**Background**

Theatres and rental houses light backdrops and the front of the stage with rows of low light bars. They need an indoor LED stage wash bar, about a metre long, that stands on the floor or hangs from a truss. A lighting desk must be able to change its white from warm to cool along its length.

**Goals**

- At least ten separately dimmed cells in one row, controlled by DMX512.
- Beam of 20 to 30 degrees with a soft edge. The crew can change to a harder beam without tools.
- At least 2,500 lux at 2 m, using no more than 100 W from 100 to 240 V mains.
- Tilts through at least 180 degrees on the floor, set by hand, with its hanger still fitted. Stands safely on a 1 in 12 raked stage.
- A barn door along one long edge reaches at least 65 mm past the face. It stays where it is pushed, against 0.5 N m.
- Silent. In 40 °C air no outer surface passes 70 °C.

**Constraints**

- 1,050 ±3 mm long, so that bars butt in existing layouts.
- The houses' frames, which may be flown, have M12 holes 1,020 mm apart, with M6 holes 30 mm to each side across the bar.
- Hangs from one M12 truss clamp, or on two M10 cap screws 74 mm apart. Either hanging or in a flown frame, it carries ten times its own weight.
- A separate safety wire point stops a 300 mm fall.
- At most 6 kg, and 200 mm tall with the beam straight up and the door shut.
- Data on 3- and 5-pin XLR and mains on locking connectors, all looped through to the next bar. IP20.
- 2,000 a year, at a works cost of 260 euros or less.
- The maker assembles and tests stage equipment. It buys from ordinary trade suppliers: foundries, turners, moulders, sheet metal and extrusion firms, glass and optics houses, spring makers, platers, cable makers and circuit board assemblers.

# The design

**How many cells, and where their heat goes**

Light and power pull against each other, so I settle the cells first. Each has one emitter with a cool white, a warm white and an amber die. At 500 mA a die, twelve cells take about 36 × 0.5 A × 2.8 V = 50 W. With the drivers' 11 W and the control's 1 W, that is 62 W from a 12 V supply and about 72 W from the mains. I estimate 3,000 lux at 2 m. Ten cells would give 2,500, with nothing in hand. Eighteen would draw about 108 W, over the limit. Twelve also divides into three LED boards of four cells, each with a driver board of twelve regulators.

A fan is out, because the bar must be silent. About 45 W of LED heat, 11 W from the drivers and 11 W from the supply and control must leave through the skin. The housing has about 0.28 m² of it, so at 10 W/m²K it runs 67 / (0.28 × 10) = 24 K over the air.

**A section open at front and back**

The housing could be a folded steel box, a closed tube or an open extrusion. Each cell sends 3.75 W into the plate behind it, half to each side wall. Through 30 mm of 2.5 mm aluminium, 82.5 mm wide, that costs 1.9 × 0.030 / (200 × 0.0825 × 0.0025) = 1.4 K. In 1.2 mm steel it would cost about 11 K. A closed tube needs a hollow die, and nobody can reach its middle with a screwdriver.

So the body is an H in 6063-T6, 982 mm long, 80 deep and 64 wide, with 1.8 mm walls and a 2.5 mm web. Optics go in from the front and electronics from the back. Even the screw ports at the ends are slit open, so a plain solid die makes the section. That serves the cost aim. The body is sawn, drilled, tapped and coated, with the heat and earth faces masked.

The depth is a stack. Optics, LED board, web and rails take 30.5 mm. Pad and driver board take 2.1, the sockets 25 and the rear panel 1.5. That leaves 21 mm between driver boards and sockets for plugs and leads.

The LED boards are 1 mm FR4 with filled vias under the emitters, on thermal paste. A metal core would conduct better, but FR4 keeps all the boards with one ordinary supplier. I estimate dies at 97 °C in a 40 °C rig, which needs measuring.

**Twelve lenses, not one strip**

A single acrylic strip would save parts. But acrylic grows about 47 millionths per kelvin more than aluminium, so over 40 K the end cells, 454 mm from the middle, would sit 0.85 mm off their emitters. I use twelve moulded acrylic collimators, each in a polycarbonate holder pegged into the LED board. A 2 mm foam ring, squeezed to 1.4 mm behind the 1 mm steel front plate, takes up tolerance and holds lens and holder down.

The soft edge comes from a 1.5 mm matt polycarbonate strip over the front. Four thumb screws seat on posts and leave 0.5 mm under their heads, so the strip can grow. Without it the beam is harder.

**Standing, tilting and hanging**

The bar turns between two feet on M6 wing knobs, 45 mm behind its face and so near mid-depth. I estimate 0.5 N m from its weight. At 500 N of clamp, a rubber washer with friction of 0.3 at 6 mm radius holds 0.9 N m a side.

The pivot is 125 mm up. That leaves 90 mm behind the rear panel for plugs when the beam points upward, and 4.6 mm under the hanger's corner at its lowest, for play in the screw holes and uneven stage boards. At 120 mm, with the bracket set 6 to 25 degrees off straight back, that corner would graze the floor by up to 0.4 mm. The feet are 2.5 mm steel, laser cut and bent. Die-cast feet would look neater, but a 25,000 euro die over a year's 4,000 feet adds about 6 euros each. The soles are 80 mm wide. On a 1 in 12 rake the weight moves 10 mm downhill. Even with the centre of mass 20 mm off the pivot, that uses 30 of the 40 mm available.

I aim at 4.5 kg, but the pieces add up nearer 5.4, so I size the hanger for ten times that: 530 N. The supply and the safety eye's plate move the weight about 30 mm off centre. The centre bracket is a U-shaped strap 142 mm across, 35 wide and 5 thick. Taking its legs as hinged, the stress at the 13 mm clamp hole is 530 × (137 / 4 + 30 / 2) / (22 × 5² / 6) = 285 MPa. S235 would yield, so it is S355, which yields at 355 MPa. A 4 mm strap would reach about 447 MPa. Two keyholes take the M10 screws.

The bracket pivots on a pair of steel lugs behind the body, and two more wing knobs in curved slots lock it. The bar's weight acts about 60 mm from that pivot, which is 3.2 N m. At 21 mm radius each knob must hold 76 N by friction, or about 250 N of clamp.

The safety eye must not hang on 1.5 mm sheet. Its M8 thread is in a steel plate, 120 mm long, that hooks behind both rear ledges of the body. A 300 mm fall is 15.9 J. If wire and fittings stretch 17 mm, the force peaks near 1,870 N. Half of it pulls on each ledge, about 5.4 mm inside the middle of the wall, which is 1.3 mm thick at its grooves. Over the plate's length the wall bends at (935 × 5.4) / (120 × 1.3² / 6) = 149 MPa. With 6 MPa of straight pull that is 155, and the alloy yields at 170 or more. Over a 20 mm plate it would be six times as much.

**A door that also covers the face**

The barn door is 1.2 mm aluminium on six hinges along the upper front edge. It reaches 68 mm from its pins, enough to fold over the whole face in transit. Its weight needs less than 0.1 N m. Two wave washers in each hinge supply the friction. I estimate that three hinges would hold 0.5 to 1 N m when new, and perhaps less than 0.5 once the washers have set. Six hold twice that.

**Bought parts and assembly**

I buy the 12 V 100 W enclosed supply, sockets, fuse holder, display, eye bolt, pillars and fasteners. The 1.5 mm aluminium rear panel is turret punched, with louvres over the supply.

LED boards and pillars go onto the web first, with their leads fed back through two bushings. Holders, lenses and the front plate with its foam rings follow. Then come the thermal pads, driver boards, supply and cable clips. The rear panel is fitted out on the bench. The eye plate slides in from the body's end before the panel closes, and the safety eye, lugs and end plates follow. Bracket, door, feet, knobs and frost strip finish the bar. Earth and insulation are tested last.

**Against the brief**

- Cells: met, twelve, each with three dimmed colours over DMX512.
- Beam of 20 to 30 degrees and its soft edge: to be tested; I expect about 24. Tool-free change: met by the strip and its thumb screws.
- 2,500 lux: to be tested. Running the dies at 500 mA gives away light for cooler running.
- Power: met by sum, 72 W. Mains range: missed so far. The supply must take 100 to 240 V, but its outline in the model is that of a 230 V unit. A full-range one that fits in its place has still to be found.
- Tilt: met, about 340 degrees with the door open. The hanger clears the floor by at least 4.6 mm, however it is set.
- Rake: met by sum.
- Door reach: met, 75 mm past the face.
- Door hold of 0.5 N m: to be tested. I estimate 1 to 2 N m when new. The washers lose some of that as they set, so the hold after wear is still to be measured.
- Silence: no fan, but any whine from the regulators and supply when dimmed is still to be measured. Surface: about 64 °C by sum, to be tested. That is a mean over the skin. The side walls take the LED heat and run hotter, so their peak must be worked out against the 70 °C.
- Length and frame holes: met, 1,050 and 1,020 mm, with the M6 holes 30 mm to each side. The M12 hole lies close to the upright, so it takes only a socket cap screw with its 18 mm head.
- Hanging: the M12 hole and the M10 keyholes, 74 mm apart, are as asked. Strength: to be tested. With the tenfold load 30 mm off centre, the bracket sees about 285 MPa, the lugs' base about 170 and a foot in a flown frame about 145. The last two are S235.
- Safety wire: to be drop tested. By sum the body's grooved walls see about 155 MPa, close to the 170 at which they may yield. The peak also passes the eye bolt's rating of 140 kg, or about 1,370 N. Unless the wire is shown to stretch further, the eye must be a stronger one and its plate longer.
- Mass: met, about 5.4 of the 6 kg allowed. Height: met, 125 + 45 + 11.5 = 181.5 mm over the hinges' washers.
- Looped data and mains: met, with an input and an output for each.
- IP20: met; the louvre mouths are 2 mm high and the vent slots 3 mm wide, where 12.5 mm must not pass.
- Works cost: not costed. Pieces, bought parts and labour must be priced against the 260 euros before release. The solid-die extrusion, bent sheet feet, FR4 boards and bought supply serve it.

design.py (build123d, millimetres) builds the pieces and their assembly, and ends with product, the parts list, where each made piece names the folder of its shop programs. Its other words: bodies: what moves as one, the first standing still; joins: how the copies of a body hold; joints: a tree, each at 0 in the pose drawn; after: joints that move first; holds_by: the pair that keeps a setting, or hand, or load; flexible: thin and springy; stops: copies that meet at the end of a range; cables: drawn only; order: each copy with the way it comes from, and how far; show: about six seconds of the product at work; comes_out: pulls right out; yearly: how many are made in a year; spec: the ratings, loads, sizes and flows of such a product. Part 1 of 2:

FILE: design.py
from math import acos, atan2, cos, hypot, radians, sin

from build123d import *


# The bar's own frame: x along it, y (depth) back from its face, z across the face.
TILT, DOOR_OPEN = 22, 7  # beam above level; barn door above the beam
PIVOT_HEIGHT, PIVOT_DEPTH = 125, 45
M3_CLEAR, M4_CLEAR, M6_CLEAR, M8_CLEAR, M12_CLEAR, M3_SUNK = 3.4, 4.5, 6.6, 9, 13, 6.7
CLINCH_M6, CLINCH_POST = 8.7, 4.2  # holes for self-clinching nuts and standoffs

# Body
LENGTH, DEPTH, WIDTH, CORNER = 982, 80, 64, 2
GROOVES = [4.5, 12.5, 14.5, *[21 + 2.5 * i for i in range(7)], *range(54, 76, 2)]
GROOVE_R, GROOVE_DEEP = 0.7, 0.5
WALL, WEB, INNER_R = 1.8, 2.5, 0.5
RAIL_Z, RAIL_W, RAIL_H = 17, 7, 4  # tapped rails behind the web
STRIP_END, LEDGE_T, LEDGE_Z = 12, 4.5, 22  # tapped front strips and rear ledges
PORT_Y, PORT_Z, PORT_D, PORT_WALL, PORT_SLIT, PORT_TAP = (18, 65), 27.5, 2.5, 1.75, 1.3, 8
END_T, PLATE_PLAY = 2, 0.5

# Cells
CELLS, PITCH, WINDOW_D = 12, 82.5, 42
FRONT_T, FRONT_W = 1, 58
FRONT_SEAT, SPACER_L = 1.4, 20  # the plate stands on spacers, just clear of the body
DIMPLE_D, DIMPLE_H = 6.5, 2  # sink the screw heads under the filter
FILTER_L, FILTER_T, FILTER_R = 980, 1.5, 2
THUMB_D, THUMB_H, THUMB_X = 12, 2.5, [n * PITCH for n in (-5, -1, 1, 5)]
FILTER_POST, FILTER_HOLE, FILTER_SLOT = 3, 4.6, 8  # the thumb screws seat on posts, so that the filter can grow under their heads
LENS_H, LENS_BASE, RIM_D, RIM_T = 20.6, 3, 45, 1.5  # heights over the LED board
LENS_WALL = [(9.5, LENS_BASE), (15, 11), (WINDOW_D / 2, LENS_H - RIM_T)]  # reflecting wall for a 25 degree beam
POCKET_R, POCKET_H, POCKET_EDGE = 5.5, 6.5, 7.9  # the pocket's convex roof gathers the light that misses the wall
LENS_STEPS = [(17.5, 17.5), (13.5, 14), (9.5, 10.5)]
EYE_R, EYE_H, FACETS, FACET = 6, 0.8, 18, (2.6, 1)  # the lens's middle dome and the ribs round it
CUP_WALL, CUP_BORE, CUP_FOOT, CUP_SHOULDER, CUP_H, PEG_D, PEG_H, PEG_R = 1.4, 11.2, 13.8, LENS_H - RIM_T, 20, 2.3, 0.9, 12.5
CUSHION_D, CUSHION_T = 48, 2  # silicone foam, squeezed to 1.4 between front plate and lens

# Boards and supply
PCB_T, PCB_HOLE, PEG_HOLE = 1.6, 3.2, 2.6
LED_L, LED_W, LED_T, LED_PLUG, LED_BOARDS = 306, 42, 1, 6, [n * 4 * PITCH for n in (-1, 0, 1)]
LED_X, LED_GRIP = [(i - 1.5) * PITCH for i in range(4)], 25  # each emitter lies between a screw and a spacer
DRIVER_L, DRIVER_W, DRIVER_HOLE_X, DRIVER_X = 140, 42, 65, (-405, -255, 75)  # none lies under the mains sockets
DRIVER_LEDS, DRIVER_POWER, DRIVER_LINKS = [(-34, 0), (-11, 0)], (-64, 0), [(54, 0), (64, 0)]  # plugs
PAD_W, PAD_T = 10, 0.5  # tacky insulating strips lead the drivers' heat into the rails
CONTROL_L, CONTROL_W, CONTROL_X, CONTROL_HOLES, CONTROL_POST = 130, 42, -388, (120, 34), 22
CONTROL_LINK, CONTROL_DATA, MIC_AT = (59, 0), (2, 15), (-59, 0)
LCD, LCD_HOLES, LCD_BEZEL, LCD_VIEW, LCD_POST, LCD_PINS = (80, 36), (75, 31), (71, 24, 7.6), (65, 16), 10, (13, -15.5)  # the pins lie above the text, toward the door
HEADER_PINS, HEADER_PITCH, HEADER_BAR, HEADER_PIN, HEADER_SOCKET = 16, 2.54, 2.5, (0.64, 0.64, 6), 7.1  # the pins enter the socket by 5.2
KEY_GRID, KEY_D, KEY_H, KEY_TRAVEL, STEM_D, STEM_H, STEM_GRIP = (96, 13), 7, 7.5, 0.25, 3.5, 20, 5  # the caps stand 0.5 proud
KEY_COLLAR, STEM_FOOT, STEM_PLAY = (9, 4.7), 2.7, 0.2
SUPPLY, SUPPLY_CASE, SUPPLY_X, SUPPLY_HOLE_X = (218, 40, 22), 172, 365, 105
SUPPLY_POLES = {"E": (-91, -14), "N": (-91, -6), "L": (-91, 2), "-": (91, 2), "+": (91, 10)}  # mains at one end, 12 V at the other
BUSHING_X, BUSHING_D = (-2 * PITCH, 2 * PITCH), 20
CLIP_BORE, CLIP_T, CLIP_REACH, CLIP_X = 6, 1.2, 11, {1: (-78, 195), -1: (-35, 225)}  # mains runs along the upper wall, 12 V along the lower
BOND_AT = (240, RAIL_Z)  # the body's own earth screw
LOOP_L, LOOP_R = 40, 9  # spare length in the rear panel's leads, so that it can be wired beside the body

# Rear panel
REAR_T, REAR_W, REAR_SCREW_Z = 1.5, 58.6, 25.5
REAR_SCREW_X = (-476, -325, -262, -194, -125, 320, 476)  # close together where plugs pull
EYE_X, EYE_PLATE = 149, (58, 120, 10)  # the safety eye's plate hooks behind both ledges of the body
SOCKET_HOLE, SOCKET_FLANGE, SOCKET_SCREWS = 24, (26, 31), [(-9.5, 12), (9.5, -12)]  # XLR D-size cut-out
DATA_X, MAINS_X, SOCKET_DEEP, CONTACT_R = (-304, -276, -248, -220), (-168, -138), 25, 4.5
THREE_POLES, FIVE_POLES = (180, 0, 270), (180, 225, 270, 315, 0)  # a male XLR from pin 1 on: common, data minus, data plus
DATA_POLES = [[180 - a if female else a for a in poles] for poles in (THREE_POLES, FIVE_POLES) for female in (False, True)]  # a female XLR is its mirror image
FUSE_AT, FUSE_D, FUSE_FLAT, FUSE_PLAY, FUSE_DEEP, EARTH_AT, MIC_HOLE = (-112, 9), 12, 5.3, 0.15, 26, (-112, -14), 2.5
LOUVRE, LOUVRES, LOUVRE_PITCH, LOUVRE_X = (34, 6.5, 3.5), 26, 10, 344  # they start beyond the eye plate
VENT, VENT_GRID, VENT_X = (12, 3), (6, 24, 5, 2), -470

# Feet, knobs and centre bracket
FOOT_T, FOOT_W, FOOT_TOP_R, FOOT_KNEE, SOLE_R, OVERALL = 2.5, 80, 16, 19, 8, 1050
FOOT_WINDOW, WINDOW_R = [(7.5, FOOT_KNEE), (23, FOOT_KNEE), (10.5, 90), (7.5, 90)], 1.3
SOLE_SPAN, SOLE_PITCH = 1020, 60
WASHER_D, WASHER_BORE, WASHER_T = 18, 6.4, 2
HUB_D, HUB_H, WING_L, WING_W, KNOB_H, DRAFT = 14, 9, 36, 10, 18, 1.5
DOME_R, CORE, CORE_PITCH, CORE_DEEP = 144, (6.5, 5), 25, 6  # domed top; cores in the wings
BOLT_L, BOLT_SEAT, CLAMP_WASHER = 25, 10, (18, 6.4, 1.6)
YOKE_SPAN, YOKE_W, YOKE_T, YOKE_BEND, YOKE_ARM, YOKE_DEPTH = 142, 35, 5, 5, 62, 101  # set straight back, it clears the floor with the beam upward
KEYHOLE_X, KEYHOLE_L, KEYHOLE_W, KEYHOLE_D = 37, 17, 10.5, 18  # for M10 socket cap screws
LUG_T, LUG_W, LUG_R, LUG_KNEE, CLAMP_R, LUG_SCREW_X = 2, 62, 29, 8, 21, 58

# Barn door
DOOR_T, DOOR_REACH, DOOR_TAIL, DOOR_R, NOTCH_W, NOTCH_REACH = 1.2, 68, 4.5, 2, 48, 6
HINGE_X, HINGE_W, HINGE_T, PIN_D, PIN_Y, CURL = (-465, -279, -93, 93, 279, 465), 45, 1.2, 4, -7, 290
FIXED_BORE, LEAF_BORE = PIN_D - 0.025, PIN_D + 0.25  # the pin's knurl bites into the fixed leaf
WAVE = (9, 4.3, 0.5)  # a wave washer, squeezed to 0.7, on each side of the door leaf gives the friction
FIXED_L, FIXED_HOLES, HINGE_SCREW_Y, HINGE_GAP, GAP_REACH, GAP_R = 21, 33, 8.5, 21.4, 5.5, 0.8
LEAF_W, LEAF_L, RIVET_PITCH, RIVET_REACH, RIVET_HOLE = 20, 18, 10, 12.5, 3.2

LED_Y = FRONT_T + DIMPLE_H + SPACER_L
WEB_Y = LED_Y + LED_T
RAIL_Y = WEB_Y + WEB + RAIL_H
REAR_Y = DEPTH - REAR_T
FOOT_X = LENGTH / 2 + END_T + WASHER_T
LUG_X = YOKE_SPAN / 2 + WASHER_T + LUG_T
PIN_Z = WIDTH / 2 + HINGE_T + FIXED_BORE / 2
SIDES = (-1, 1)
CELL_X = [(i - (CELLS - 1) / 2) * PITCH for i in range(CELLS)]
PORTS = [(y, s * PORT_Z) for y in PORT_Y for s in SIDES]
LED_HOLES = [(x + s * LED_GRIP, s * (-1) ** i * RAIL_Z) for i, x in enumerate(LED_X) for s in SIDES]
LED_FIXINGS = [(x + a, z) for x in LED_BOARDS for a, z in LED_HOLES]
SPACERS = LED_FIXINGS[:CELLS:2] + LED_FIXINGS[CELLS + 1::2]  # on each cell's outer side
LED_SCREWS = [p for p in LED_FIXINGS if p not in SPACERS]
DIMPLES = [(x, -z) for x, z in SPACERS]
DRIVER_SCREWS = [(x + i * DRIVER_HOLE_X, s * RAIL_Z) for x in DRIVER_X for i in SIDES for s in SIDES]
SUPPLY_SCREWS = [(SUPPLY_X + s * SUPPLY_HOLE_X, s * RAIL_Z) for s in SIDES]
CLIP_SCREWS = [(x, s * RAIL_Z) for s in SIDES for x in CLIP_X[s]]
REAR_SCREWS = [(x, s * REAR_SCREW_Z) for x in REAR_SCREW_X for s in SIDES]
LUG_SCREWS = [(i * LUG_SCREW_X, s * REAR_SCREW_Z) for i in SIDES for s in SIDES]
HINGE_SCREWS = [x + s * FIXED_HOLES / 2 for x in HINGE_X for s in SIDES]
RIVETS = [(x + s * RIVET_PITCH / 2, -RIVET_REACH) for x in HINGE_X for s in SIDES]
FLANGE_SCREWS = [(x + a, b) for x in DATA_X + MAINS_X for a, b in SOCKET_SCREWS]
CONTROL_POSTS, LCD_POSTS, KEYS = ([(CONTROL_X + i * w / 2, s * h / 2) for i in SIDES for s in SIDES] for w, h in (CONTROL_HOLES, LCD_HOLES, KEY_GRID))
UP, DOWN = (Align.CENTER, Align.CENTER, Align.MIN), (Align.CENTER, Align.CENTER, Align.MAX)


def tangent(point, centre, r):
    """Where a line from point touches a circle, with the circle on its left."""
    dx, dy = point[0] - centre[0], point[1] - centre[1]
    a = atan2(dy, dx) + acos(r / hypot(dx, dy))
    return centre[0] + r * cos(a), centre[1] + r * sin(a)


def polar(r, angle):
    return r * cos(radians(angle)), r * sin(radians(angle))


def outline(points):
    """A polygon whose corners stand where they are given."""
    with BuildSketch() as shape:
        with BuildLine():
            Polyline(*points, close=True)
        make_face()
    return shape.sketch


def both_sides(half):
    return half + [(a, -b) for a, b in reversed(half)]


# ---- Housing

def body_section():
    inside, web_back = WIDTH / 2 - WALL, WEB_Y + WEB
    front_lip, rear_lip = FRONT_W / 2 + PLATE_PLAY, REAR_W / 2 + PLATE_PLAY
    strip, port, rail = WIDTH / 2 - LEDGE_T, PORT_D / 2 + PORT_WALL, RAIL_W / 2
    front_port, rear_port = ([(y - port, inside), (y - port, PORT_Z - port), (y + port, PORT_Z - port), (y + port, inside)] for y in PORT_Y)
    lens_room = [(-2, front_lip), (FRONT_SEAT, front_lip), (FRONT_SEAT, strip), (STRIP_END, strip), (STRIP_END, inside), *front_port, (WEB_Y, inside)]
    gear_room = [(web_back, RAIL_Z - rail), (RAIL_Y, RAIL_Z - rail), (RAIL_Y, RAIL_Z + rail), (web_back, RAIL_Z + rail), (web_back, inside), *rear_port,
                 (REAR_Y - LEDGE_T, inside), (REAR_Y - LEDGE_T, LEDGE_Z), (REAR_Y, LEDGE_Z), (REAR_Y, rear_lip), (DEPTH + 2, rear_lip)]
    with BuildSketch() as rooms:
        add([outline(both_sides(lens_room)), outline(both_sides(gear_room))])
        fillet([v for v in rooms.vertices() if FRONT_SEAT + 0.1 < v.X < REAR_Y - 0.1], INNER_R)
    with BuildSketch() as section:
        with Locations((DEPTH / 2, 0)):
            RectangleRounded(DEPTH, WIDTH, CORNER)
        add(rooms.sketch, mode=Mode.SUBTRACT)
        with Locations(PORTS):
            Circle(PORT_D / 2, mode=Mode.SUBTRACT)
        with Locations([(y, 0) for y in PORT_Y]):
            Rectangle(PORT_SLIT, 2 * PORT_Z, mode=Mode.SUBTRACT)
        with Locations([(y, s * (WIDTH / 2 + GROOVE_R - GROOVE_DEEP)) for y in GROOVES for s in SIDES]):
            Circle(GROOVE_R, mode=Mode.SUBTRACT)
    return section.sketch


def make_body():
    section = body_section()
    with BuildPart() as body:
        with BuildSketch(Plane.YZ):
            add(section)
        extrude(amount=LENGTH / 2, both=True)
        with BuildSketch(Plane.XZ.offset(-WEB_Y)):
            with Locations(LED_FIXINGS + DRIVER_SCREWS + SUPPLY_SCREWS):
                Circle(3 / 2)
            with Locations(CLIP_SCREWS + [BOND_AT]):
                Circle(4 / 2)
            with Locations([(x, 0) for x in BUSHING_X]):
                Circle(BUSHING_D / 2)
        extrude(amount=-WEB - RAIL_H, mode=Mode.SUBTRACT)
        with BuildSketch(Plane.XZ.offset(-REAR_Y)):
            with Locations(REAR_SCREWS):
                Circle(3 / 2)
            with Locations(LUG_SCREWS):
                Circle(4 / 2)
        extrude(amount=LEDGE_T, mode=Mode.SUBTRACT)
        with Locations([(x, HINGE_SCREW_Y, WIDTH / 2) for x in HINGE_SCREWS]):
            Hole(3 / 2, LEDGE_T)
        with Locations([Location((s * LENGTH / 2, y, z), (0, s * 90, 0)) for s in SIDES for y, z in PORTS]):
            Hole(3 / 2, PORT_TAP)
    return body.part


def make_end_plate():
    with BuildPart() as plate:
        with BuildSketch():
            with Locations((DEPTH / 2, 0)):
                RectangleRounded(DEPTH, WIDTH, CORNER)
            with Locations((PIVOT_DEPTH, 0)):
                Circle(CLINCH_M6 / 2, mode=Mode.SUBTRACT)
        extrude(amount=END_T)
        with Locations([(y, z, END_T) for y, z in PORTS]):  # the foot sweeps over these screws
            CounterSinkHole(M3_CLEAR / 2, M3_SUNK / 2, END_T, 90)
    return plate.part


def make_front_plate():
    with BuildPart() as plate:
        with BuildSketch():
            Rectangle(LENGTH - 2 * PLATE_PLAY, FRONT_W)
            with Locations([(x, 0) for x in CELL_X]):
                Circle(WINDOW_D / 2, mode=Mode.SUBTRACT)
            with Locations([(x, 0) for x in THUMB_X]):
                Circle(CLINCH_POST / 2, mode=Mode.SUBTRACT)
        extrude(amount=FRONT_T)
        for z, mode in ((FRONT_T, Mode.ADD), (0, Mode.SUBTRACT)):
            with Locations([(x, y, z) for x, y in DIMPLES]):
                Cone(DIMPLE_D / 2 + DIMPLE_H, DIMPLE_D / 2, DIMPLE_H, align=UP, mode=mode)
        with Locations(DIMPLES):
            Hole(M3_CLEAR / 2, FRONT_T + DIMPLE_H)
    return plate.part


LOUVRE_XS = [LOUVRE_X + (i - (LOUVRES - 1) / 2) * LOUVRE_PITCH for i in range(LOUVRES)]
REAR_HOLES = {SOCKET_HOLE: [(x, 0) for x in DATA_X + MAINS_X], M3_CLEAR: REAR_SCREWS + FLANGE_SCREWS, M4_CLEAR: LUG_SCREWS,
              CLINCH_POST: CONTROL_POSTS + LCD_POSTS, KEY_D + 0.8: KEYS, 4: [EARTH_AT], M8_CLEAR: [(EYE_X, 0)],
              MIC_HOLE: [(CONTROL_X + MIC_AT[0], MIC_AT[1])]}


def fuse_neck(play):
    """Round, with a flat that keeps the holder from turning."""
    with BuildSketch() as neck:
        Circle(FUSE_D / 2 + play)
        split(bisect_by=Plane.YZ.offset(FUSE_FLAT + play), keep=Keep.BOTTOM)
    return neck.sketch


def make_rear_panel():
    (long, wide, high), fuse_hole = LOUVRE, fuse_neck(FUSE_PLAY)
    with BuildPart() as hood:
        with BuildSketch(Plane.XZ):
            add(outline([(-wide / 2, 0), (wide / 2, 0), (wide / 2, high)]))
        extrude(amount=long / 2, both=True)
        with BuildSketch(Plane.YZ):
            Trapezoid(long, high, 45, align=(Align.CENTER, Align.MIN))
        extrude(amount=wide, both=True, mode=Mode.INTERSECT)
    with BuildPart() as panel:
        with BuildSketch():
            Rectangle(LENGTH - 2 * PLATE_PLAY, REAR_W)
            for d, places in REAR_HOLES.items():
                with Locations(places):
                    Circle(d / 2, mode=Mode.SUBTRACT)
            with Locations(FUSE_AT):
                add(fuse_hole, mode=Mode.SUBTRACT)
            with Locations((CONTROL_X, 0)):
                Rectangle(*LCD_VIEW, mode=Mode.SUBTRACT)
            with Locations((VENT_X, 0)), GridLocations(*VENT_GRID):
                SlotOverall(*VENT, rotation=90, mode=Mode.SUBTRACT)
        extrude(amount=REAR_T)
        for z, mode in ((REAR_T, Mode.ADD), (0, Mode.SUBTRACT)):
            with Locations([(x, 0, z) for x in LOUVRE_XS]):
                add(hood.part, mode=mode)
    return panel.part


def make_eye_plate():
    """A slot nut; z = 0 bears on the rear panel."""
    with BuildPart() as plate:
        Box(*EYE_PLATE, align=DOWN)
        with BuildSketch():
            Rectangle(*EYE_PLATE[:2])
            Rectangle(2 * (LEDGE_Z - PLATE_PLAY), EYE_PLATE[1], mode=Mode.SUBTRACT)
        extrude(amount=-LEDGE_T, mode=Mode.SUBTRACT)
        Hole(8 / 2)
    return plate.part


# ---- Optics

FILTER_FIXED, *FILTER_SLOTS = sorted(THUMB_X, key=abs)


def make_filter():
    with BuildPart() as frost:
        with BuildSketch():
            RectangleRounded(FILTER_L, FRONT_W, FILTER_R)
            with Locations((FILTER_FIXED, 0)):
                Circle(FILTER_HOLE / 2, mode=Mode.SUBTRACT)
            with Locations([(x, 0) for x in FILTER_SLOTS]):
                SlotOverall(FILTER_SLOT, FILTER_HOLE, mode=Mode.SUBTRACT)
        extrude(amount=FILTER_T)
    return frost.part


def make_lens():
    """A collimator whose face is stepped down to keep the wall thin; z = 0 is the LED board."""
    steps, top = [], LENS_H
    for r, z in LENS_STEPS:
        steps += [(r, top), (r - 0.2, z)]
        top = z
    with BuildPart() as lens:
        with BuildSketch(Plane.XZ):
            with BuildLine():
                roof = TangentArc((0, POCKET_H), (POCKET_R - 0.3, POCKET_EDGE), tangent=(1, 0))
                Polyline(roof @ 1, (POCKET_R, LENS_BASE), LENS_WALL[0])
                ThreePointArc(*LENS_WALL)
                Polyline(LENS_WALL[-1], (RIM_D / 2, LENS_H - RIM_T), (RIM_D / 2, LENS_H), *steps, (EYE_R, top))
                dome = TangentArc((0, top + EYE_H), (EYE_R, top), tangent=(1, 0))
                Line(dome @ 0, (0, POCKET_H))
            make_face()
        revolve(axis=Axis.Z)
        with BuildSketch(Plane.XY.offset(top)):
            with PolarLocations((EYE_R + steps[-1][0]) / 2, FACETS):
                Rectangle(*FACET)
        extrude(amount=0.4, taper=40)
    return lens.part


def make_holder():
    seat, bore, lip = CUP_SHOULDER, RIM_D / 2 + 0.2, WINDOW_D / 2 + 0.8
    with BuildPart() as cup:
        with BuildSketch(Plane.XZ):
            add(outline([(CUP_BORE, 0), (CUP_FOOT, 0), (CUP_FOOT + 0.1, CUP_WALL + 2), (bore + CUP_WALL, CUP_SHOULDER),
                         (bore + CUP_WALL, CUP_H), (bore, CUP_H), (bore, seat), (lip, seat), (CUP_BORE, CUP_WALL)]))
        revolve(axis=Axis.Z)
        with GridLocations(2 * PEG_R, 0, 2, 1):
            Cylinder(PEG_D / 2, PEG_H, align=DOWN)
    return cup.part


def make_lens_cushion():
    return ring(CUSHION_D, WINDOW_D, CUSHION_T)


# ---- Boards and keys

PEG_HOLES = [(x + s * PEG_R, 0) for x in LED_X for s in SIDES]
DRIVER_HOLES = [(i * DRIVER_HOLE_X, s * RAIL_Z) for i in SIDES for s in SIDES]
CONTROL_FIXINGS = [(x - CONTROL_X, y) for x, y in CONTROL_POSTS]


def board(long, wide, t, holes):
    with BuildPart() as bare:
        with BuildSketch():
            Rectangle(long, wide)
            for d, places in holes.items():
                with Locations(places):
                    Circle(d / 2, mode=Mode.SUBTRACT)
        extrude(amount=t)
    return bare.part


def make_led_board():  # lies on thermal paste; thin laminate with filled vias in place of a metal core
    return board(LED_L, LED_W, LED_T, {PCB_HOLE: LED_HOLES, PEG_HOLE: PEG_HOLES})


def make_driver_board():
    return board(DRIVER_L, DRIVER_W, PCB_T, {PCB_HOLE: DRIVER_HOLES})


def make_thermal_pad():
    return board(DRIVER_L, PAD_W, PAD_T, {PCB_HOLE: [(s * DRIVER_HOLE_X, 0) for s in SIDES]})


def make_control_board():
    return board(CONTROL_L, CONTROL_W, PCB_T, {PCB_HOLE: CONTROL_FIXINGS})

def make_key_cap():
    with BuildPart() as cap:
        with BuildSketch():
            Circle(KEY_D / 2)
        extrude(amount=KEY_H, taper=1)
        fillet(cap.edges().sort_by(Axis.Z)[-1], 0.8)
        with BuildSketch():  # the collar keeps it behind the panel
            Circle(KEY_COLLAR[0] / 2)
        extrude(amount=KEY_COLLAR[1], taper=1)
        Cylinder((STEM_D + STEM_PLAY) / 2, STEM_GRIP, align=UP, mode=Mode.SUBTRACT)
    return cap.part


# ---- Feet, bracket and knobs

SOLE_L = OVERALL / 2 - FOOT_X

SOLE_HOLES = {M12_CLEAR: [(SOLE_SPAN / 2 - FOOT_X, 0)], M6_CLEAR: [(SOLE_SPAN / 2 - FOOT_X, s * SOLE_PITCH / 2) for s in SIDES]}  # the flat takes the 18 head of an M12 socket cap screw


def foot_upright():
    """Seen along the pivot, from the floor up."""
    side = [(FOOT_W / 2, 0), (FOOT_W / 2, FOOT_KNEE), tangent((FOOT_W / 2, FOOT_KNEE), (0, PIVOT_HEIGHT), FOOT_TOP_R)]
    with BuildSketch() as window:
        add(outline(FOOT_WINDOW))
        fillet(window.vertices(), WINDOW_R)
        mirror(about=Plane.YZ)
    with BuildSketch() as upright:
        add(outline(side + [(-a, b) for a, b in reversed(side)]))
        add(window.sketch, mode=Mode.SUBTRACT)
        with Locations((0, PIVOT_HEIGHT)):
            Circle(FOOT_TOP_R)
            Circle(M6_CLEAR / 2, mode=Mode.SUBTRACT)
    return upright.sketch


def make_foot():
    upright = foot_upright()
    with BuildPart() as foot:
        with BuildSketch(Plane.YZ):
            add(upright)
        extrude(amount=FOOT_T)
        Box(SOLE_L, FOOT_W, FOOT_T, align=(Align.MIN, Align.CENTER, Align.MIN))
        fillet(foot.edges().filter_by(Axis.Z).group_by(Axis.X)[-1], SOLE_R)
        for at, r in ((FOOT_T, FOOT_T), (0, 2 * FOOT_T)):
            fillet(foot.edges().filter_by(Axis.Y).sort_by_distance((at, 0, at))[0], r)
        for d, places in SOLE_HOLES.items():
            with Locations(places):
                Hole(d / 2, FOOT_T)
    return foot.part


def keyholes():
    with BuildSketch() as holes:
        Circle(M12_CLEAR / 2)  # M12 truss clamp
        with GridLocations(2 * KEYHOLE_X, 0, 2, 1):
            SlotCenterToCenter(KEYHOLE_L, KEYHOLE_W)
            with Locations((KEYHOLE_L / 2, 0)):
                Circle(KEYHOLE_D / 2)
    return holes.sketch


def channel(span, t, r, floor, high, wide):
    """A U of sheet, open to +z, with its underside at floor."""
    with BuildPart() as strap:
        with BuildSketch(Plane.XZ):
            with Locations((0, floor + high)):
                RectangleRounded(span, 2 * high, r + t)
                RectangleRounded(span - 2 * t, 2 * (high - t), r, mode=Mode.SUBTRACT)
        extrude(amount=wide / 2, both=True)
        split(bisect_by=Plane.XY.offset(floor + high), keep=Keep.BOTTOM)
    return strap.part


def bracket_leg():
    with BuildSketch() as leg:
        Rectangle(YOKE_W, YOKE_ARM, align=(Align.CENTER, Align.MAX))
        Circle(YOKE_W / 2)
        Circle(M6_CLEAR / 2, mode=Mode.SUBTRACT)
        with Locations((0, -CLAMP_R)):
            Circle(CLINCH_M6 / 2, mode=Mode.SUBTRACT)
    return leg.sketch


def make_bracket():
    blank, leg, holes = channel(YOKE_SPAN, YOKE_T, YOKE_BEND, -YOKE_ARM, YOKE_ARM + YOKE_W, YOKE_W), bracket_leg(), keyholes()
    with BuildPart() as bracket:
        add(blank)
        with BuildSketch(Plane.YZ):
            add(leg)
        extrude(amount=YOKE_SPAN, both=True, mode=Mode.INTERSECT)
        with BuildSketch(Plane.XY.offset(-YOKE_ARM)):
            add(holes)
        extrude(amount=YOKE_T, mode=Mode.SUBTRACT)
    return bracket.part


def lug_ear():
    pivot = (0, YOKE_DEPTH - DEPTH)
    side = [(LUG_W / 2, 0), (LUG_W / 2, LUG_KNEE), tangent((LUG_W / 2, LUG_KNEE), pivot, LUG_R)]
    with BuildSketch() as ear:
        with Locations(pivot):
            Circle(LUG_R)
        split(bisect_by=Plane.XZ.offset(-LUG_KNEE), keep=Keep.BOTTOM)
        add(outline(side + [(-a, b) for a, b in reversed(side)]))
        with Locations(pivot):
            Circle(M6_CLEAR / 2, mode=Mode.SUBTRACT)
            SlotArc(Edge.make_circle(CLAMP_R, start_angle=0, end_angle=180), M6_CLEAR, mode=Mode.SUBTRACT)
    return ear.sketch


def make_lugs():
    blank, ear = channel(2 * LUG_X, LUG_T, LUG_T, 0, 2 * LUG_R, LUG_W), lug_ear()
    with BuildPart() as lugs:
        add(blank)
        with BuildSketch(Plane.YZ):
            add(ear)
        extrude(amount=2 * LUG_X, both=True, mode=Mode.INTERSECT)
        with Locations(LUG_SCREWS):
            Hole(M4_CLEAR / 2, LUG_T)
    return lugs.part


def make_knob():
    bolt = make_knob_bolt()
    with BuildPart() as knob:
        with BuildSketch(Plane.XY.offset(HUB_H)) as plan:
            SlotOverall(WING_L, WING_W)
            Circle(HUB_D / 2 + 1)
            fillet([v for v in plan.vertices() if abs(v.X) < HUB_D / 2], 4)
        extrude(amount=KNOB_H - HUB_H, taper=DRAFT)
        with BuildSketch(Plane.XZ):
            with Locations((0, KNOB_H - 0.1 - DOME_R)):
                Circle(DOME_R)
        extrude(amount=HUB_D, both=True, mode=Mode.INTERSECT)
        fillet(knob.faces().sort_by(Axis.Z)[-1].edges(), 1)
        with BuildSketch(Plane.XY.offset(HUB_H)):
            with GridLocations(CORE_PITCH, 0, 2, 1):
                SlotOverall(*CORE)
        extrude(amount=CORE_DEEP, taper=DRAFT, mode=Mode.SUBTRACT)
        Cone(HUB_D / 2 - 0.2, HUB_D / 2, HUB_H, align=UP)
        with Locations((0, 0, BOLT_SEAT)):
            add(bolt, mode=Mode.SUBTRACT)
    return knob.part


def ring(outer, inner, t):
    with BuildPart() as disc:
        Cylinder(outer / 2, t, align=UP)
        Hole(inner / 2)
    return disc.part


def make_friction_washer():
    return ring(WASHER_D, WASHER_BORE, WASHER_T)


# ---- Barn door; the hinge pin is the x axis

def make_door():
    with BuildPart() as door:
        with BuildSketch() as leaf:
            with Locations((0, DOOR_TAIL)):
                Rectangle(LENGTH, DOOR_REACH + DOOR_TAIL, align=(Align.CENTER, Align.MAX))
            for x in HINGE_X:
                run_out = int(x / HINGE_X[-1]) * NOTCH_W / 2  # only the outer notches are open to the ends
                with Locations((x + run_out, 0)):
                    Rectangle(NOTCH_W + 2 * abs(run_out), 2 * NOTCH_REACH, mode=Mode.SUBTRACT)
            fillet(leaf.vertices(), DOOR_R)
            with Locations(RIVETS):
                Circle(RIVET_HOLE / 2, mode=Mode.SUBTRACT)
        extrude(amount=DOOR_T)
    return door.part


def hinge_leaf(wide, long, bore, holes, d):
    r = bore / 2
    with BuildPart() as leaf:
        with BuildSketch(Plane.XZ):
            with Locations((0, -r - HINGE_T / 2)):
                Rectangle(wide, HINGE_T)
        revolve(axis=Axis((0, 0, 0), (-1, 0, 0)), revolution_arc=CURL)
        with BuildSketch(Plane.XY.offset(-r)) as flat:
            Rectangle(wide, long, align=(Align.CENTER, Align.MIN))
            fillet(flat.vertices().group_by(Axis.Y)[-1], DOOR_R)
            with Locations(holes):
                Circle(d / 2, mode=Mode.SUBTRACT)
        extrude(amount=-HINGE_T)
    return leaf.part


FIXED_AT = [(s * FIXED_HOLES / 2, HINGE_SCREW_Y - PIN_Y) for s in SIDES]
LEAF_AT = [(s * RIVET_PITCH / 2, RIVET_REACH) for s in SIDES]


def make_fixed_leaf():
    whole = hinge_leaf(HINGE_W, FIXED_L, FIXED_BORE, FIXED_AT, M3_CLEAR)
    with BuildPart() as leaf:
        add(whole)
        with BuildSketch():
            RectangleRounded(HINGE_GAP, 2 * GAP_REACH, GAP_R)
        extrude(amount=PIN_D, both=True, mode=Mode.SUBTRACT)
    return leaf.part


def make_door_leaf():
    return hinge_leaf(LEAF_W, LEAF_L, LEAF_BORE, LEAF_AT, RIVET_HOLE)


# ---- Bought parts

def hexagon(flats, high, bore=0):
    with BuildPart() as prism:
        with BuildSketch():
            RegularPolygon(flats / 2, 6, major_radius=False)
            if bore:
                Circle(bore / 2, mode=Mode.SUBTRACT)
        extrude(amount=high)
    return prism.part


def pin(d, long):
    with BuildPart() as rod:
        Cylinder(d / 2, long, align=UP)
        chamfer(rod.edges().filter_by(GeomType.CIRCLE), 0.2)
    return rod.part


def screw(d, long, head_d, head_h, key, domed=True):
    with BuildPart() as part:
        Cylinder(head_d / 2, head_h, align=UP)
        fillet(part.edges().sort_by(Axis.Z)[-1], 0.85 * head_h if domed else 0.5)
        Cylinder(d / 2, long, align=DOWN)
        with BuildSketch(Plane.XY.offset(head_h)):
            RegularPolygon(key / 2, 6, major_radius=False)
        extrude(amount=-0.6 * head_h, mode=Mode.SUBTRACT)
    return part.part


def make_sunk_screw():
    with BuildPart() as part:
        Cone(3 / 2, M3_SUNK / 2, (M3_SUNK - 3) / 2, align=DOWN)
        Cylinder(3 / 2, 8, align=DOWN)
        with BuildSketch():
            RegularPolygon(1, 6, major_radius=False)
        extrude(amount=-1.1, mode=Mode.SUBTRACT)
    return part.part


def make_knob_bolt():
    head = hexagon(10, 4)
    with BuildPart() as bolt:
        add(head)
        Cylinder(6 / 2, BOLT_L, align=DOWN)
    return bolt.part


def make_spacer():
    body = hexagon(5.5, SPACER_L)
    with BuildPart() as post:
        add(body)
        Cylinder(3 / 2, 6, align=DOWN)
        with Locations((0, 0, SPACER_L)):
            Hole(3 / 2, 6)
    return post.part


def make_thumb_screw():
    with BuildPart() as part:
        Cylinder(THUMB_D / 2, THUMB_H, align=UP)
        chamfer(part.edges().filter_by(GeomType.CIRCLE), 0.3)
        with BuildSketch():  # straight knurl
            with PolarLocations(THUMB_D / 2, 34):
                Rectangle(0.6, 0.6, rotation=45)
        extrude(amount=THUMB_H, mode=Mode.SUBTRACT)
        Cylinder(3 / 2, 6, align=DOWN)
    return part.part


def lock_nut(d, flats, high, collar):
    body = hexagon(flats, high)
    with BuildPart() as nut:
        add(body)
        Cylinder(0.47 * flats, high + collar, align=UP)
        Hole(d / 2)
    return nut.part


def make_clinch_nut():
    with BuildPart() as nut:
        Cylinder(11 / 2, 4, align=UP)
        Cylinder(CLINCH_M6 / 2, 0.9, align=DOWN)
        Hole(6 / 2)
    return nut.part


def make_rivet():
    grip, head_r, head_h = DOOR_T + HINGE_T, 2.6, 1.8
    with BuildPart() as rivet:
        with BuildSketch(Plane.XZ):
            with BuildLine():
                Polyline((head_r, 0), (1.5, 0), (1.5, -grip), (head_r, -grip))
                TangentArc((0, head_h), (head_r, 0), tangent=(1, 0))
                TangentArc((0, -grip - head_h), (head_r, -grip), tangent=(1, 0))
                Line((0, head_h), (0, -grip - head_h))
            make_face()
        revolve(axis=Axis.Z)
    return rivet.part


def make_bushing():
    r, bore, barb = BUSHING_D / 2, BUSHING_D / 2 - 1.2, 0.4
    with BuildPart() as bushing:
        with BuildSketch(Plane.XZ):
            add(outline([(bore, -4), (r - 0.5, -4), (r + barb, -0.5), (r + barb, 0), (r, 0), (r, WEB), (r + 1.5, WEB), (r + 1.5, WEB + 1.5), (bore, WEB + 1.5)]))
        revolve(axis=Axis.Z)
        with BuildSketch(Plane.XY.offset(WEB)):  # slits part it into fingers
            with PolarLocations(r, 8):
                Rectangle(4, 1.2)
        extrude(amount=-WEB - 4, mode=Mode.SUBTRACT)
    return bushing.part


def make_cable_clip():
    """Drawn closed; its screw is the z axis."""
    r = CLIP_BORE / 2 + CLIP_T
    with BuildPart() as clip:
        with BuildSketch(Plane.YZ):
            with Locations((-CLIP_REACH, 0)):
                Rectangle(CLIP_REACH + 5, 2 * CLIP_T, align=Align.MIN)
            with Locations((-CLIP_REACH, r)):
                Circle(r)
                Circle(CLIP_BORE / 2, mode=Mode.SUBTRACT)
        extrude(amount=5, both=True)
        Hole(4.4 / 2)
    return clip.part


def socket(poles, kind):
    """A D-size panel socket; z = 0 bears on the inside of the panel."""
    places = [polar(CONTACT_R, a) for a in poles]
    contact = 1.2 if len(poles) == 3 else 0.8
    with BuildPart() as part:
        with BuildSketch():
            RectangleRounded(*SOCKET_FLANGE, 3.5)
            with Locations(SOCKET_SCREWS):
                Circle(3.2 / 2, mode=Mode.SUBTRACT)
        extrude(amount=-3)
        Cylinder(SOCKET_HOLE / 2 - 0.2, 3, align=UP)
        Cylinder(11, SOCKET_DEEP - 6, align=DOWN)
        with Locations(places):
            Cylinder(1, SOCKET_DEEP, align=DOWN)  # terminals
        with BuildSketch(Plane.XY.offset(3)):  # room for the plug
            Circle(9.6)
            with Locations((0, 9)):
                Rectangle(3, 3.5)
            if kind == "male":
                with Locations(places):
                    Circle(contact, mode=Mode.SUBTRACT)
            else:
                Circle(8 if kind == "female" else 6, mode=Mode.SUBTRACT)
            if kind == "female":
                with Locations(places):
                    Circle(contact)
        extrude(amount=-16, mode=Mode.SUBTRACT)
    return part.part


def make_fuse_holder():
    neck = fuse_neck(0)
    with BuildPart() as holder:
        Cylinder(15 / 2, 9, align=UP)
        extrude(neck, amount=-9)
        Cylinder(10 / 2, FUSE_DEEP - 5, align=DOWN)
        with GridLocations(6, 0, 2, 1):
            Box(0.8, 4.8, FUSE_DEEP, align=DOWN)
        with Locations((0, 0, 9)):
            Box(10, 1.2, 3, mode=Mode.SUBTRACT)
    return holder.part


def make_eye_bolt():
    with BuildPart() as eye:
        with Locations(Location((0, 0, 18), (90, 0, 0))):
            Torus(14, 4)
        Cylinder(20 / 2, 6, align=UP)
        Cylinder(8 / 2, 13, align=DOWN)
    return eye.part


def make_ring_terminal():
    with BuildPart() as terminal:
        with BuildSketch():
            Circle(4)
            Rectangle(9, 4, align=(Align.MIN, Align.CENTER))
            Circle(4.3 / 2, mode=Mode.SUBTRACT)
        extrude(amount=0.8)
        with Locations(Location((7, 0, 2.5), (0, 90, 0))):
            Cylinder(2.5, 9, align=UP)
    return terminal.part


def make_supply():
    long, wide, high = SUPPLY
    with BuildPart() as supply:
        Box(long, wide, 1, align=UP)
        Box(SUPPLY_CASE, wide, high, align=UP)
        with Locations(list(SUPPLY_POLES.values())):
            Box(10, 8, 11, align=UP)
            Cylinder(2.5, 13, align=UP)
        with Locations([(x - SUPPLY_X, -z) for x, z in SUPPLY_SCREWS]):
            Hole(M3_CLEAR / 2)
    return supply.part


def make_display():
    with BuildPart() as display:
        Box(*LCD, PCB_T, align=DOWN)
        Box(*LCD_BEZEL, align=UP)
        with Locations((*LCD_PINS, -PCB_T)):
            Box(HEADER_PINS * HEADER_PITCH, HEADER_BAR, HEADER_BAR, align=DOWN)
            with Locations((0, 0, -HEADER_BAR)), GridLocations(HEADER_PITCH, 0, HEADER_PINS, 1):
                Box(*HEADER_PIN, align=DOWN)
        with GridLocations(*LCD_HOLES, 2, 2):
            Hole(2.9 / 2)
    return display.part


def make_display_socket():
    with BuildPart() as strip:
        Box(HEADER_PINS * HEADER_PITCH, HEADER_BAR, HEADER_SOCKET, align=UP)
        with Locations((0, 0, HEADER_SOCKET)), GridLocations(HEADER_PITCH, 0, HEADER_PINS, 1):
            Box(*HEADER_PIN, align=DOWN, mode=Mode.SUBTRACT)
    return strip.part


def make_switch():
    with BuildPart() as switch:
        Box(6, 6, 3.5, align=UP)
        with GridLocations(0, 4.5, 1, 2):
            Box(9, 0.7, 0.3, align=UP)
        with Locations((0, 0, 3.5)):
            Hole(STEM_D / 2 + 0.1, 1.3)
    return switch.part


# ---- Places

BAR = Pos(0, 0, PIVOT_HEIGHT) * Rot(-TILT, 0, 0) * Pos(0, -PIVOT_DEPTH, 0)
DOOR = BAR * Pos(0, PIN_Y, PIN_Z) * Rot(-DOOR_OPEN, 0, 0)


def fore(x, y, z=0):
    """At depth y, looking along the beam."""
    return BAR * Location((x, y, z), (90, 0, 0))


def aft(x, y, z=0):
    """At depth y, looking back; its own y is the bar's -z."""
    return BAR * Location((x, y, z), (-90, 0, 0))


def panel(x, v, y):
    """Under the point (x, v) of the rear panel, at depth y."""
    return aft(x, y, -v)


def end(side, x, y, z=0):
    """Looking out toward one end."""
    return BAR * Location((side * x, y, z), (0, side * 90, 0))


FLIP = Rot(180, 0, 0)
KNOBS = [end(s, FOOT_X + FOOT_T, PIVOT_DEPTH) * Rot(0, 0, s * TILT) for s in SIDES] + [end(s, LUG_X + CLAMP_WASHER[2], YOKE_DEPTH, -CLAMP_R) * Rot(0, 0, 45 + 45 * s) for s in SIDES]
CONTROL_Y, DRIVER_Y, EARTH_Y, BOND_Y = DEPTH - CONTROL_POST, RAIL_Y + PAD_T, REAR_Y - 0.5, RAIL_Y + 0.5

if __name__ == "__main__":
    foot, end_plate, knob, bolt, washer, clinch = make_foot(), make_end_plate(), make_knob(), make_knob_bolt(), make_friction_washer(), make_clinch_nut()
    lens, holder, led_board, driver, cap = make_lens(), make_holder(), make_led_board(), make_driver_board(), make_key_cap()
    fixed_leaf, door_leaf, hinge_pin, rivet = make_fixed_leaf(), make_door_leaf(), pin(PIN_D, HINGE_W), make_rivet()
    cushion, pad, thumb_screw, filter_post = make_lens_cushion(), make_thermal_pad(), make_thumb_screw(), ring(CLINCH_POST, 3, FILTER_POST)
    m2_5, m6x20, sunk = screw(2.5, 5, 4.7, 1.5, 1.5), screw(6, 20, 10, 6, 5, False), make_sunk_screw()
    m3x6, m3x8, m3x10 = (screw(3, long, 5.7, 1.65, 2) for long in (6, 8, 10))
    m4x6, m4x8, m4x10 = (screw(4, long, 7.6, 2.2, 2.5) for long in (6, 8, 10))
    spacer, control_post, lcd_post = make_spacer(), ring(CLINCH_POST, 3, CONTROL_POST), ring(CLINCH_POST, 2.5, LCD_POST)
    wave, clamp_washer, toothed = ring(*WAVE), ring(*CLAMP_WASHER), ring(8, 4.3, 0.5)
    m3_nut, clip, earth_lug = lock_nut(3, 5.5, 2.4, 1.6), make_cable_clip(), make_ring_terminal()
    m6_nut, bushing, switch, stem = lock_nut(6, 10, 5.2, 1.8), make_bushing(), make_switch(), pin(STEM_D, STEM_H - STEM_FOOT)
    assembly = Compound(children=[
        *[Pos(s * FOOT_X, 0, 0) * Rot(0, 0, 90 - 90 * s) * foot for s in SIDES],  # Foot
        BAR * make_body(),  # Body-1
        *[BAR * Plane((s * LENGTH / 2, 0, 0), (0, 1, 0), (s, 0, 0)).location * end_plate for s in SIDES],  # End plate
        *[end(s, LENGTH / 2 + END_T, y, z) * sunk for s in SIDES for y, z in PORTS],  # End screw
        *[end(s, LENGTH / 2, PIVOT_DEPTH) * FLIP * clinch for s in SIDES],  # Pivot nut
        *[end(s, LENGTH / 2 + END_T, PIVOT_DEPTH) * washer for s in SIDES],  # Friction washer
        *[end(s, YOKE_SPAN / 2, YOKE_DEPTH, z) * washer for z in (-CLAMP_R, 0) for s in SIDES],  # Friction washer
        *[end(s, LUG_X, YOKE_DEPTH, -CLAMP_R) * clamp_washer for s in SIDES],  # Clamp washer
        *[place * knob for place in KNOBS],  # Knob
        *[place * Pos(0, 0, BOLT_SEAT) * bolt for place in KNOBS],  # Knob bolt
        *[fore(x, WEB_Y) * led_board for x in LED_BOARDS],  # LED board
        *[fore(x, LED_Y, z) * m3x6 for x, z in LED_SCREWS],  # LED screw
        *[fore(x, LED_Y, z) * spacer for x, z in SPACERS],  # Spacer
        *[fore(x, LED_Y) * holder for x in CELL_X],  # Holder
        *[fore(x, LED_Y) * lens for x in CELL_X],  # Lens
        *[aft(x, FRONT_T) * cushion for x in CELL_X],  # Lens cushion
        aft(0, 0) * make_front_plate(),  # Front plate-1
        *[fore(x, DIMPLE_H, z) * m3x6 for x, z in SPACERS],  # Front screw
        *[fore(x, FRONT_T) * filter_post for x in THUMB_X],  # Filter post
        fore(0, 0) * make_filter(),  # Filter-1
        *[fore(x, FRONT_T - FILTER_POST) * thumb_screw for x in THUMB_X],  # Thumb screw
        *[aft(x, WEB_Y) * bushing for x in BUSHING_X],  # Snap bushing
        *[aft(x, RAIL_Y, s * RAIL_Z) * pad for x in DRIVER_X for s in SIDES],  # Thermal pad
        *[aft(x, DRIVER_Y) * driver for x in DRIVER_X],  # Driver board
        *[aft(x, DRIVER_Y + PCB_T, z) * m3x8 for x, z in DRIVER_SCREWS],  # Driver screw
        aft(SUPPLY_X, RAIL_Y) * make_supply(),  # Power supply-1

        *[aft(x, RAIL_Y + 1, z) * m3x6 for x, z in SUPPLY_SCREWS],  # Supply screw
        *[aft(x, RAIL_Y, z) * Rot(0, 0, 180 * (z > 0)) * clip for x, z in CLIP_SCREWS],  # Cable clip
        *[aft(x, RAIL_Y + 2 * CLIP_T, z) * m4x8 for x, z in CLIP_SCREWS],  # Clip screw

        aft(0, REAR_Y) * make_rear_panel(),  # Rear panel-1
        *[panel(x, v, DEPTH) * m3x6 for x, v in REAR_SCREWS],  # Rear screw
        *[panel(x, v, DEPTH) * FLIP * lcd_post for x, v in LCD_POSTS],  # Display post
        *[panel(x, v, DEPTH) * FLIP * control_post for x, v in CONTROL_POSTS],  # Control post
        aft(CONTROL_X, DEPTH - LCD_POST) * make_display(),  # Display-1
        *[panel(x, v, DEPTH - LCD_POST - PCB_T) * FLIP * m2_5 for x, v in LCD_POSTS],  # Display screw
        aft(CONTROL_X, CONTROL_Y - PCB_T) * make_control_board(),  # Control board-1
        panel(CONTROL_X + LCD_PINS[0], LCD_PINS[1], CONTROL_Y) * make_display_socket(),  # Display socket-1
        *[panel(x, v, CONTROL_Y - PCB_T) * FLIP * m3x6 for x, v in CONTROL_POSTS],  # Control screw
        *[panel(x, v, CONTROL_Y) * switch for x, v in KEYS],  # Key switch
        *[panel(x, v, CONTROL_Y + STEM_FOOT) * stem for x, v in KEYS],  # Key stem
        *[panel(x, v, CONTROL_Y + STEM_H - STEM_GRIP) * cap for x, v in KEYS],  # Key cap
        aft(DATA_X[0], REAR_Y) * socket(THREE_POLES, "male"),  # Data in 3 pin-1
        aft(DATA_X[1], REAR_Y) * socket(THREE_POLES, "female"),  # Data out 3 pin-1
        aft(DATA_X[2], REAR_Y) * socket(FIVE_POLES, "male"),  # Data in 5 pin-1
        aft(DATA_X[3], REAR_Y) * socket(FIVE_POLES, "female"),  # Data out 5 pin-1
        aft(MAINS_X[0], REAR_Y) * socket(THREE_POLES, "mains"),  # Mains inlet-1
        aft(MAINS_X[1], REAR_Y) * socket(THREE_POLES, "mains"),  # Mains outlet-1
        *[panel(x, v, DEPTH) * m3x10 for x, v in FLANGE_SCREWS],  # Socket screw
        *[panel(x, v, REAR_Y - 3) * FLIP * m3_nut for x, v in FLANGE_SCREWS],  # Socket nut
        panel(*FUSE_AT, DEPTH) * make_fuse_holder(),  # Fuse holder-1
        panel(*FUSE_AT, REAR_Y) * FLIP * hexagon(14, 3, FUSE_D),  # Fuse nut-1
        panel(*EARTH_AT, DEPTH) * FLIP * pin(4, 10),  # Earth stud-1
        panel(*EARTH_AT, REAR_Y) * FLIP * toothed,  # Toothed washer-1
        panel(*EARTH_AT, EARTH_Y) * FLIP * earth_lug,  # Earth terminal-1
        panel(*EARTH_AT, EARTH_Y - 0.8) * FLIP * lock_nut(4, 7, 3.2, 1.8),  # Earth nut-1
        aft(BOND_AT[0], RAIL_Y, BOND_AT[1]) * toothed,  # Toothed washer-2
        aft(BOND_AT[0], BOND_Y, BOND_AT[1]) * Rot(0, 0, 180) * earth_lug,  # Earth terminal-2
        aft(BOND_AT[0], BOND_Y + 0.8, BOND_AT[1]) * m4x6,  # Earth screw-1
        aft(EYE_X, DEPTH) * make_eye_bolt(),  # Safety eye-1
        aft(EYE_X, REAR_Y) * Rot(0, 0, 90) * make_eye_plate(),  # Eye plate-1
        aft(0, DEPTH) * make_lugs(),  # Lugs-1
        *[panel(x, v, DEPTH + LUG_T) * toothed for x, v in LUG_SCREWS],  # Lug washer
        *[panel(x, v, DEPTH + LUG_T + 0.5) * m4x10 for x, v in LUG_SCREWS],  # Lug screw
        BAR * Pos(0, YOKE_DEPTH, 0) * make_bracket(),  # Bracket-1
        *[end(s, YOKE_SPAN / 2 - YOKE_T, YOKE_DEPTH, -CLAMP_R) * FLIP * clinch for s in SIDES],  # Clamp nut
        *[end(s, LUG_X, YOKE_DEPTH) * m6x20 for s in SIDES],  # Bracket screw
        *[end(s, YOKE_SPAN / 2 - YOKE_T, YOKE_DEPTH) * FLIP * m6_nut for s in SIDES],  # Bracket nut
        *[BAR * Pos(x, PIN_Y, PIN_Z) * fixed_leaf for x in HINGE_X],  # Fixed leaf
        *[BAR * Pos(x, HINGE_SCREW_Y, WIDTH / 2 + HINGE_T) * m3x6 for x in HINGE_SCREWS],  # Hinge screw
        *[end(1, x - HINGE_W / 2, PIN_Y, PIN_Z) * hinge_pin for x in HINGE_X],  # Hinge pin
        *[BAR * Pos(x + s * HINGE_GAP / 2, PIN_Y, PIN_Z) * Rot(0, -90 * s, 0) * wave for x in HINGE_X for s in SIDES],  # Wave washer
        *[DOOR * Pos(x, 0, 0) * Rot(0, 0, 180) * door_leaf for x in HINGE_X],  # Door leaf
        DOOR * Pos(0, 0, -LEAF_BORE / 2) * make_door(),  # Door-1
        *[DOOR * Pos(x, y, DOOR_T - LEAF_BORE / 2) * rivet for x, y in RIVETS],  # Rivet
    ])


# ---- Product

def at(place, *point):
    return list((place * Pos(*point, *[0] * (3 - len(point)))).position)


def way(place, z=1):
    return list(Plane(place).z_dir * z)


def copies(name, count, first=1):
    return [f"{name}-{i}" for i in range(first, first + count)]


def heading(points, i):
    """Along the bar where a lead runs straight, else from the point before to the one after."""
    near = points[max(i - 1, 0):i + 2]
    straight = [p for p in near if p[1:] == points[i][1:]]
    first, *_, last = straight if len(straight) > 1 else near
    return list((Vector(at(BAR, *last)) - Vector(at(BAR, *first))).normalized())


def wire(d, colour, *points):
    """A lead inside the bar, through points of the bar's frame."""
    return {"d": d, "finish": f"{colour} plastic", "through": [["bar", at(BAR, *p), heading(points, i)] for i, p in enumerate(points)]}


def contact(x, pole, poles=THREE_POLES):
    a, b = polar(CONTACT_R, poles[pole])
    return x + a, REAR_Y - SOCKET_DEEP, -b


def jumper(colour, a, b, z, d=2.2):
    """A short lead that dips between two terminals."""
    return wire(d, colour, a, ((a[0] + b[0]) / 2, min(a[1], b[1]) - 3, z), b)


def terminal(name):
    x, v = SUPPLY_POLES[name]
    return SUPPLY_X + x, RAIL_Y + 13, -v


def plug(driver, place, dv=0):
    return DRIVER_X[driver] + place[0], DRIVER_Y + PCB_T + 2, -place[1] - dv


def trough(side, *xs, lift=0):
    """Between a rail and the wall."""
    return [(x, RUN_Y + lift, side * TROUGH_Z) for x in xs]


def harness(side, start, r, angle):
    """One core's way from x = start toward the supply: through a clip, round the last driver board, through the next clip; 12 V goes on to the far end."""
    first, second = ([(x + s * 12, RUN_Y, side * (RAIL_Z - CLIP_REACH)) for s in SIDES] for x in CLIP_X[side])
    lead_in = trough(side, start + 20, first[0][0] - 30) if side < 0 else []
    run = (lead_in + first if start < first[0][0] else []) + trough(side, max(first[1][0] + 28, start + 20), second[0][0] - 30) + second
    past = trough(side, SUPPLY_X - SUPPLY_HOLE_X, SUPPLY_X + SUPPLY_CASE / 2 - 10) + trough(side, terminal("+")[0], lift=12) if side < 0 else []
    dy, dz = polar(r, angle)
    return [(x, y + dy, z + dz) for x, y, z in run + past]


def mains_loop(z):
    """One core's spare length, folded into an S ahead of the first clip."""
    x = CLIP_X[1][0] - 12
    return [(x + a, RUN_Y + n * LOOP_R, z) for a, n in ((LOOP_L, 4), (LOOP_L + LOOP_R, 3), (LOOP_L, 2), (0, 2), (-LOOP_R, 1))]


def link_loop(x, y):
    """The link lead's spare length, folded into a U between control board and driver board."""
    return [(x - a, y, n * LOOP_R) for a, n in ((0, 1), (LOOP_L, 1), (LOOP_L + LOOP_R, 0), (LOOP_L, -1), (LOOP_L / 2, -1))]


def led_lead(i, side):
    """From a plug in the middle of LED board i, behind the spacers to a bushing, and on to driver i."""
    x, hole, last = LED_BOARDS[i], BUSHING_X[i // 2], plug(i, DRIVER_LEDS[side > 0])
    onward, y, z = 1 if hole > x else -1, (39, 43, 43)[i], TROUGH_Z + 2 * side if hole < 0 else 13 * side
    front = [(x + side * LED_PLUG, LED_Y - 2, 0), (x + side * LED_PLUG, LED_Y - 11, 10 * side), *[(a, LED_Y - 10, 23.5 * side) for a in (x + 12 * onward, hole - 12 * onward)]]
    through = [(hole - 3 * onward, depth, 3 * side) for depth in (LED_Y - 6, RAIL_Y + 3)]
    return wire(4, "grey", *front, *through, (hole - 25, y, z), (last[0] + 22, y, z), (last[0] + 4, 44, z / 3), last)


RUN_Y, TROUGH_Z = RAIL_Y + CLIP_T + CLIP_BORE / 2, 25.5
FUSE_TABS = [(FUSE_AT[0] + 3 * s, DEPTH - FUSE_DEEP, -FUSE_AT[1]) for s in SIDES]
EARTH_LUG, BOND_LUG = (EARTH_AT[0] + 16, EARTH_Y - 2, -EARTH_AT[1]), (BOND_AT[0] - 16, BOND_Y + 2, BOND_AT[1])
INLET, OUTLET = MAINS_X
CONTROL_BACK, EARTH = CONTROL_Y - PCB_T - 2, "green and yellow"
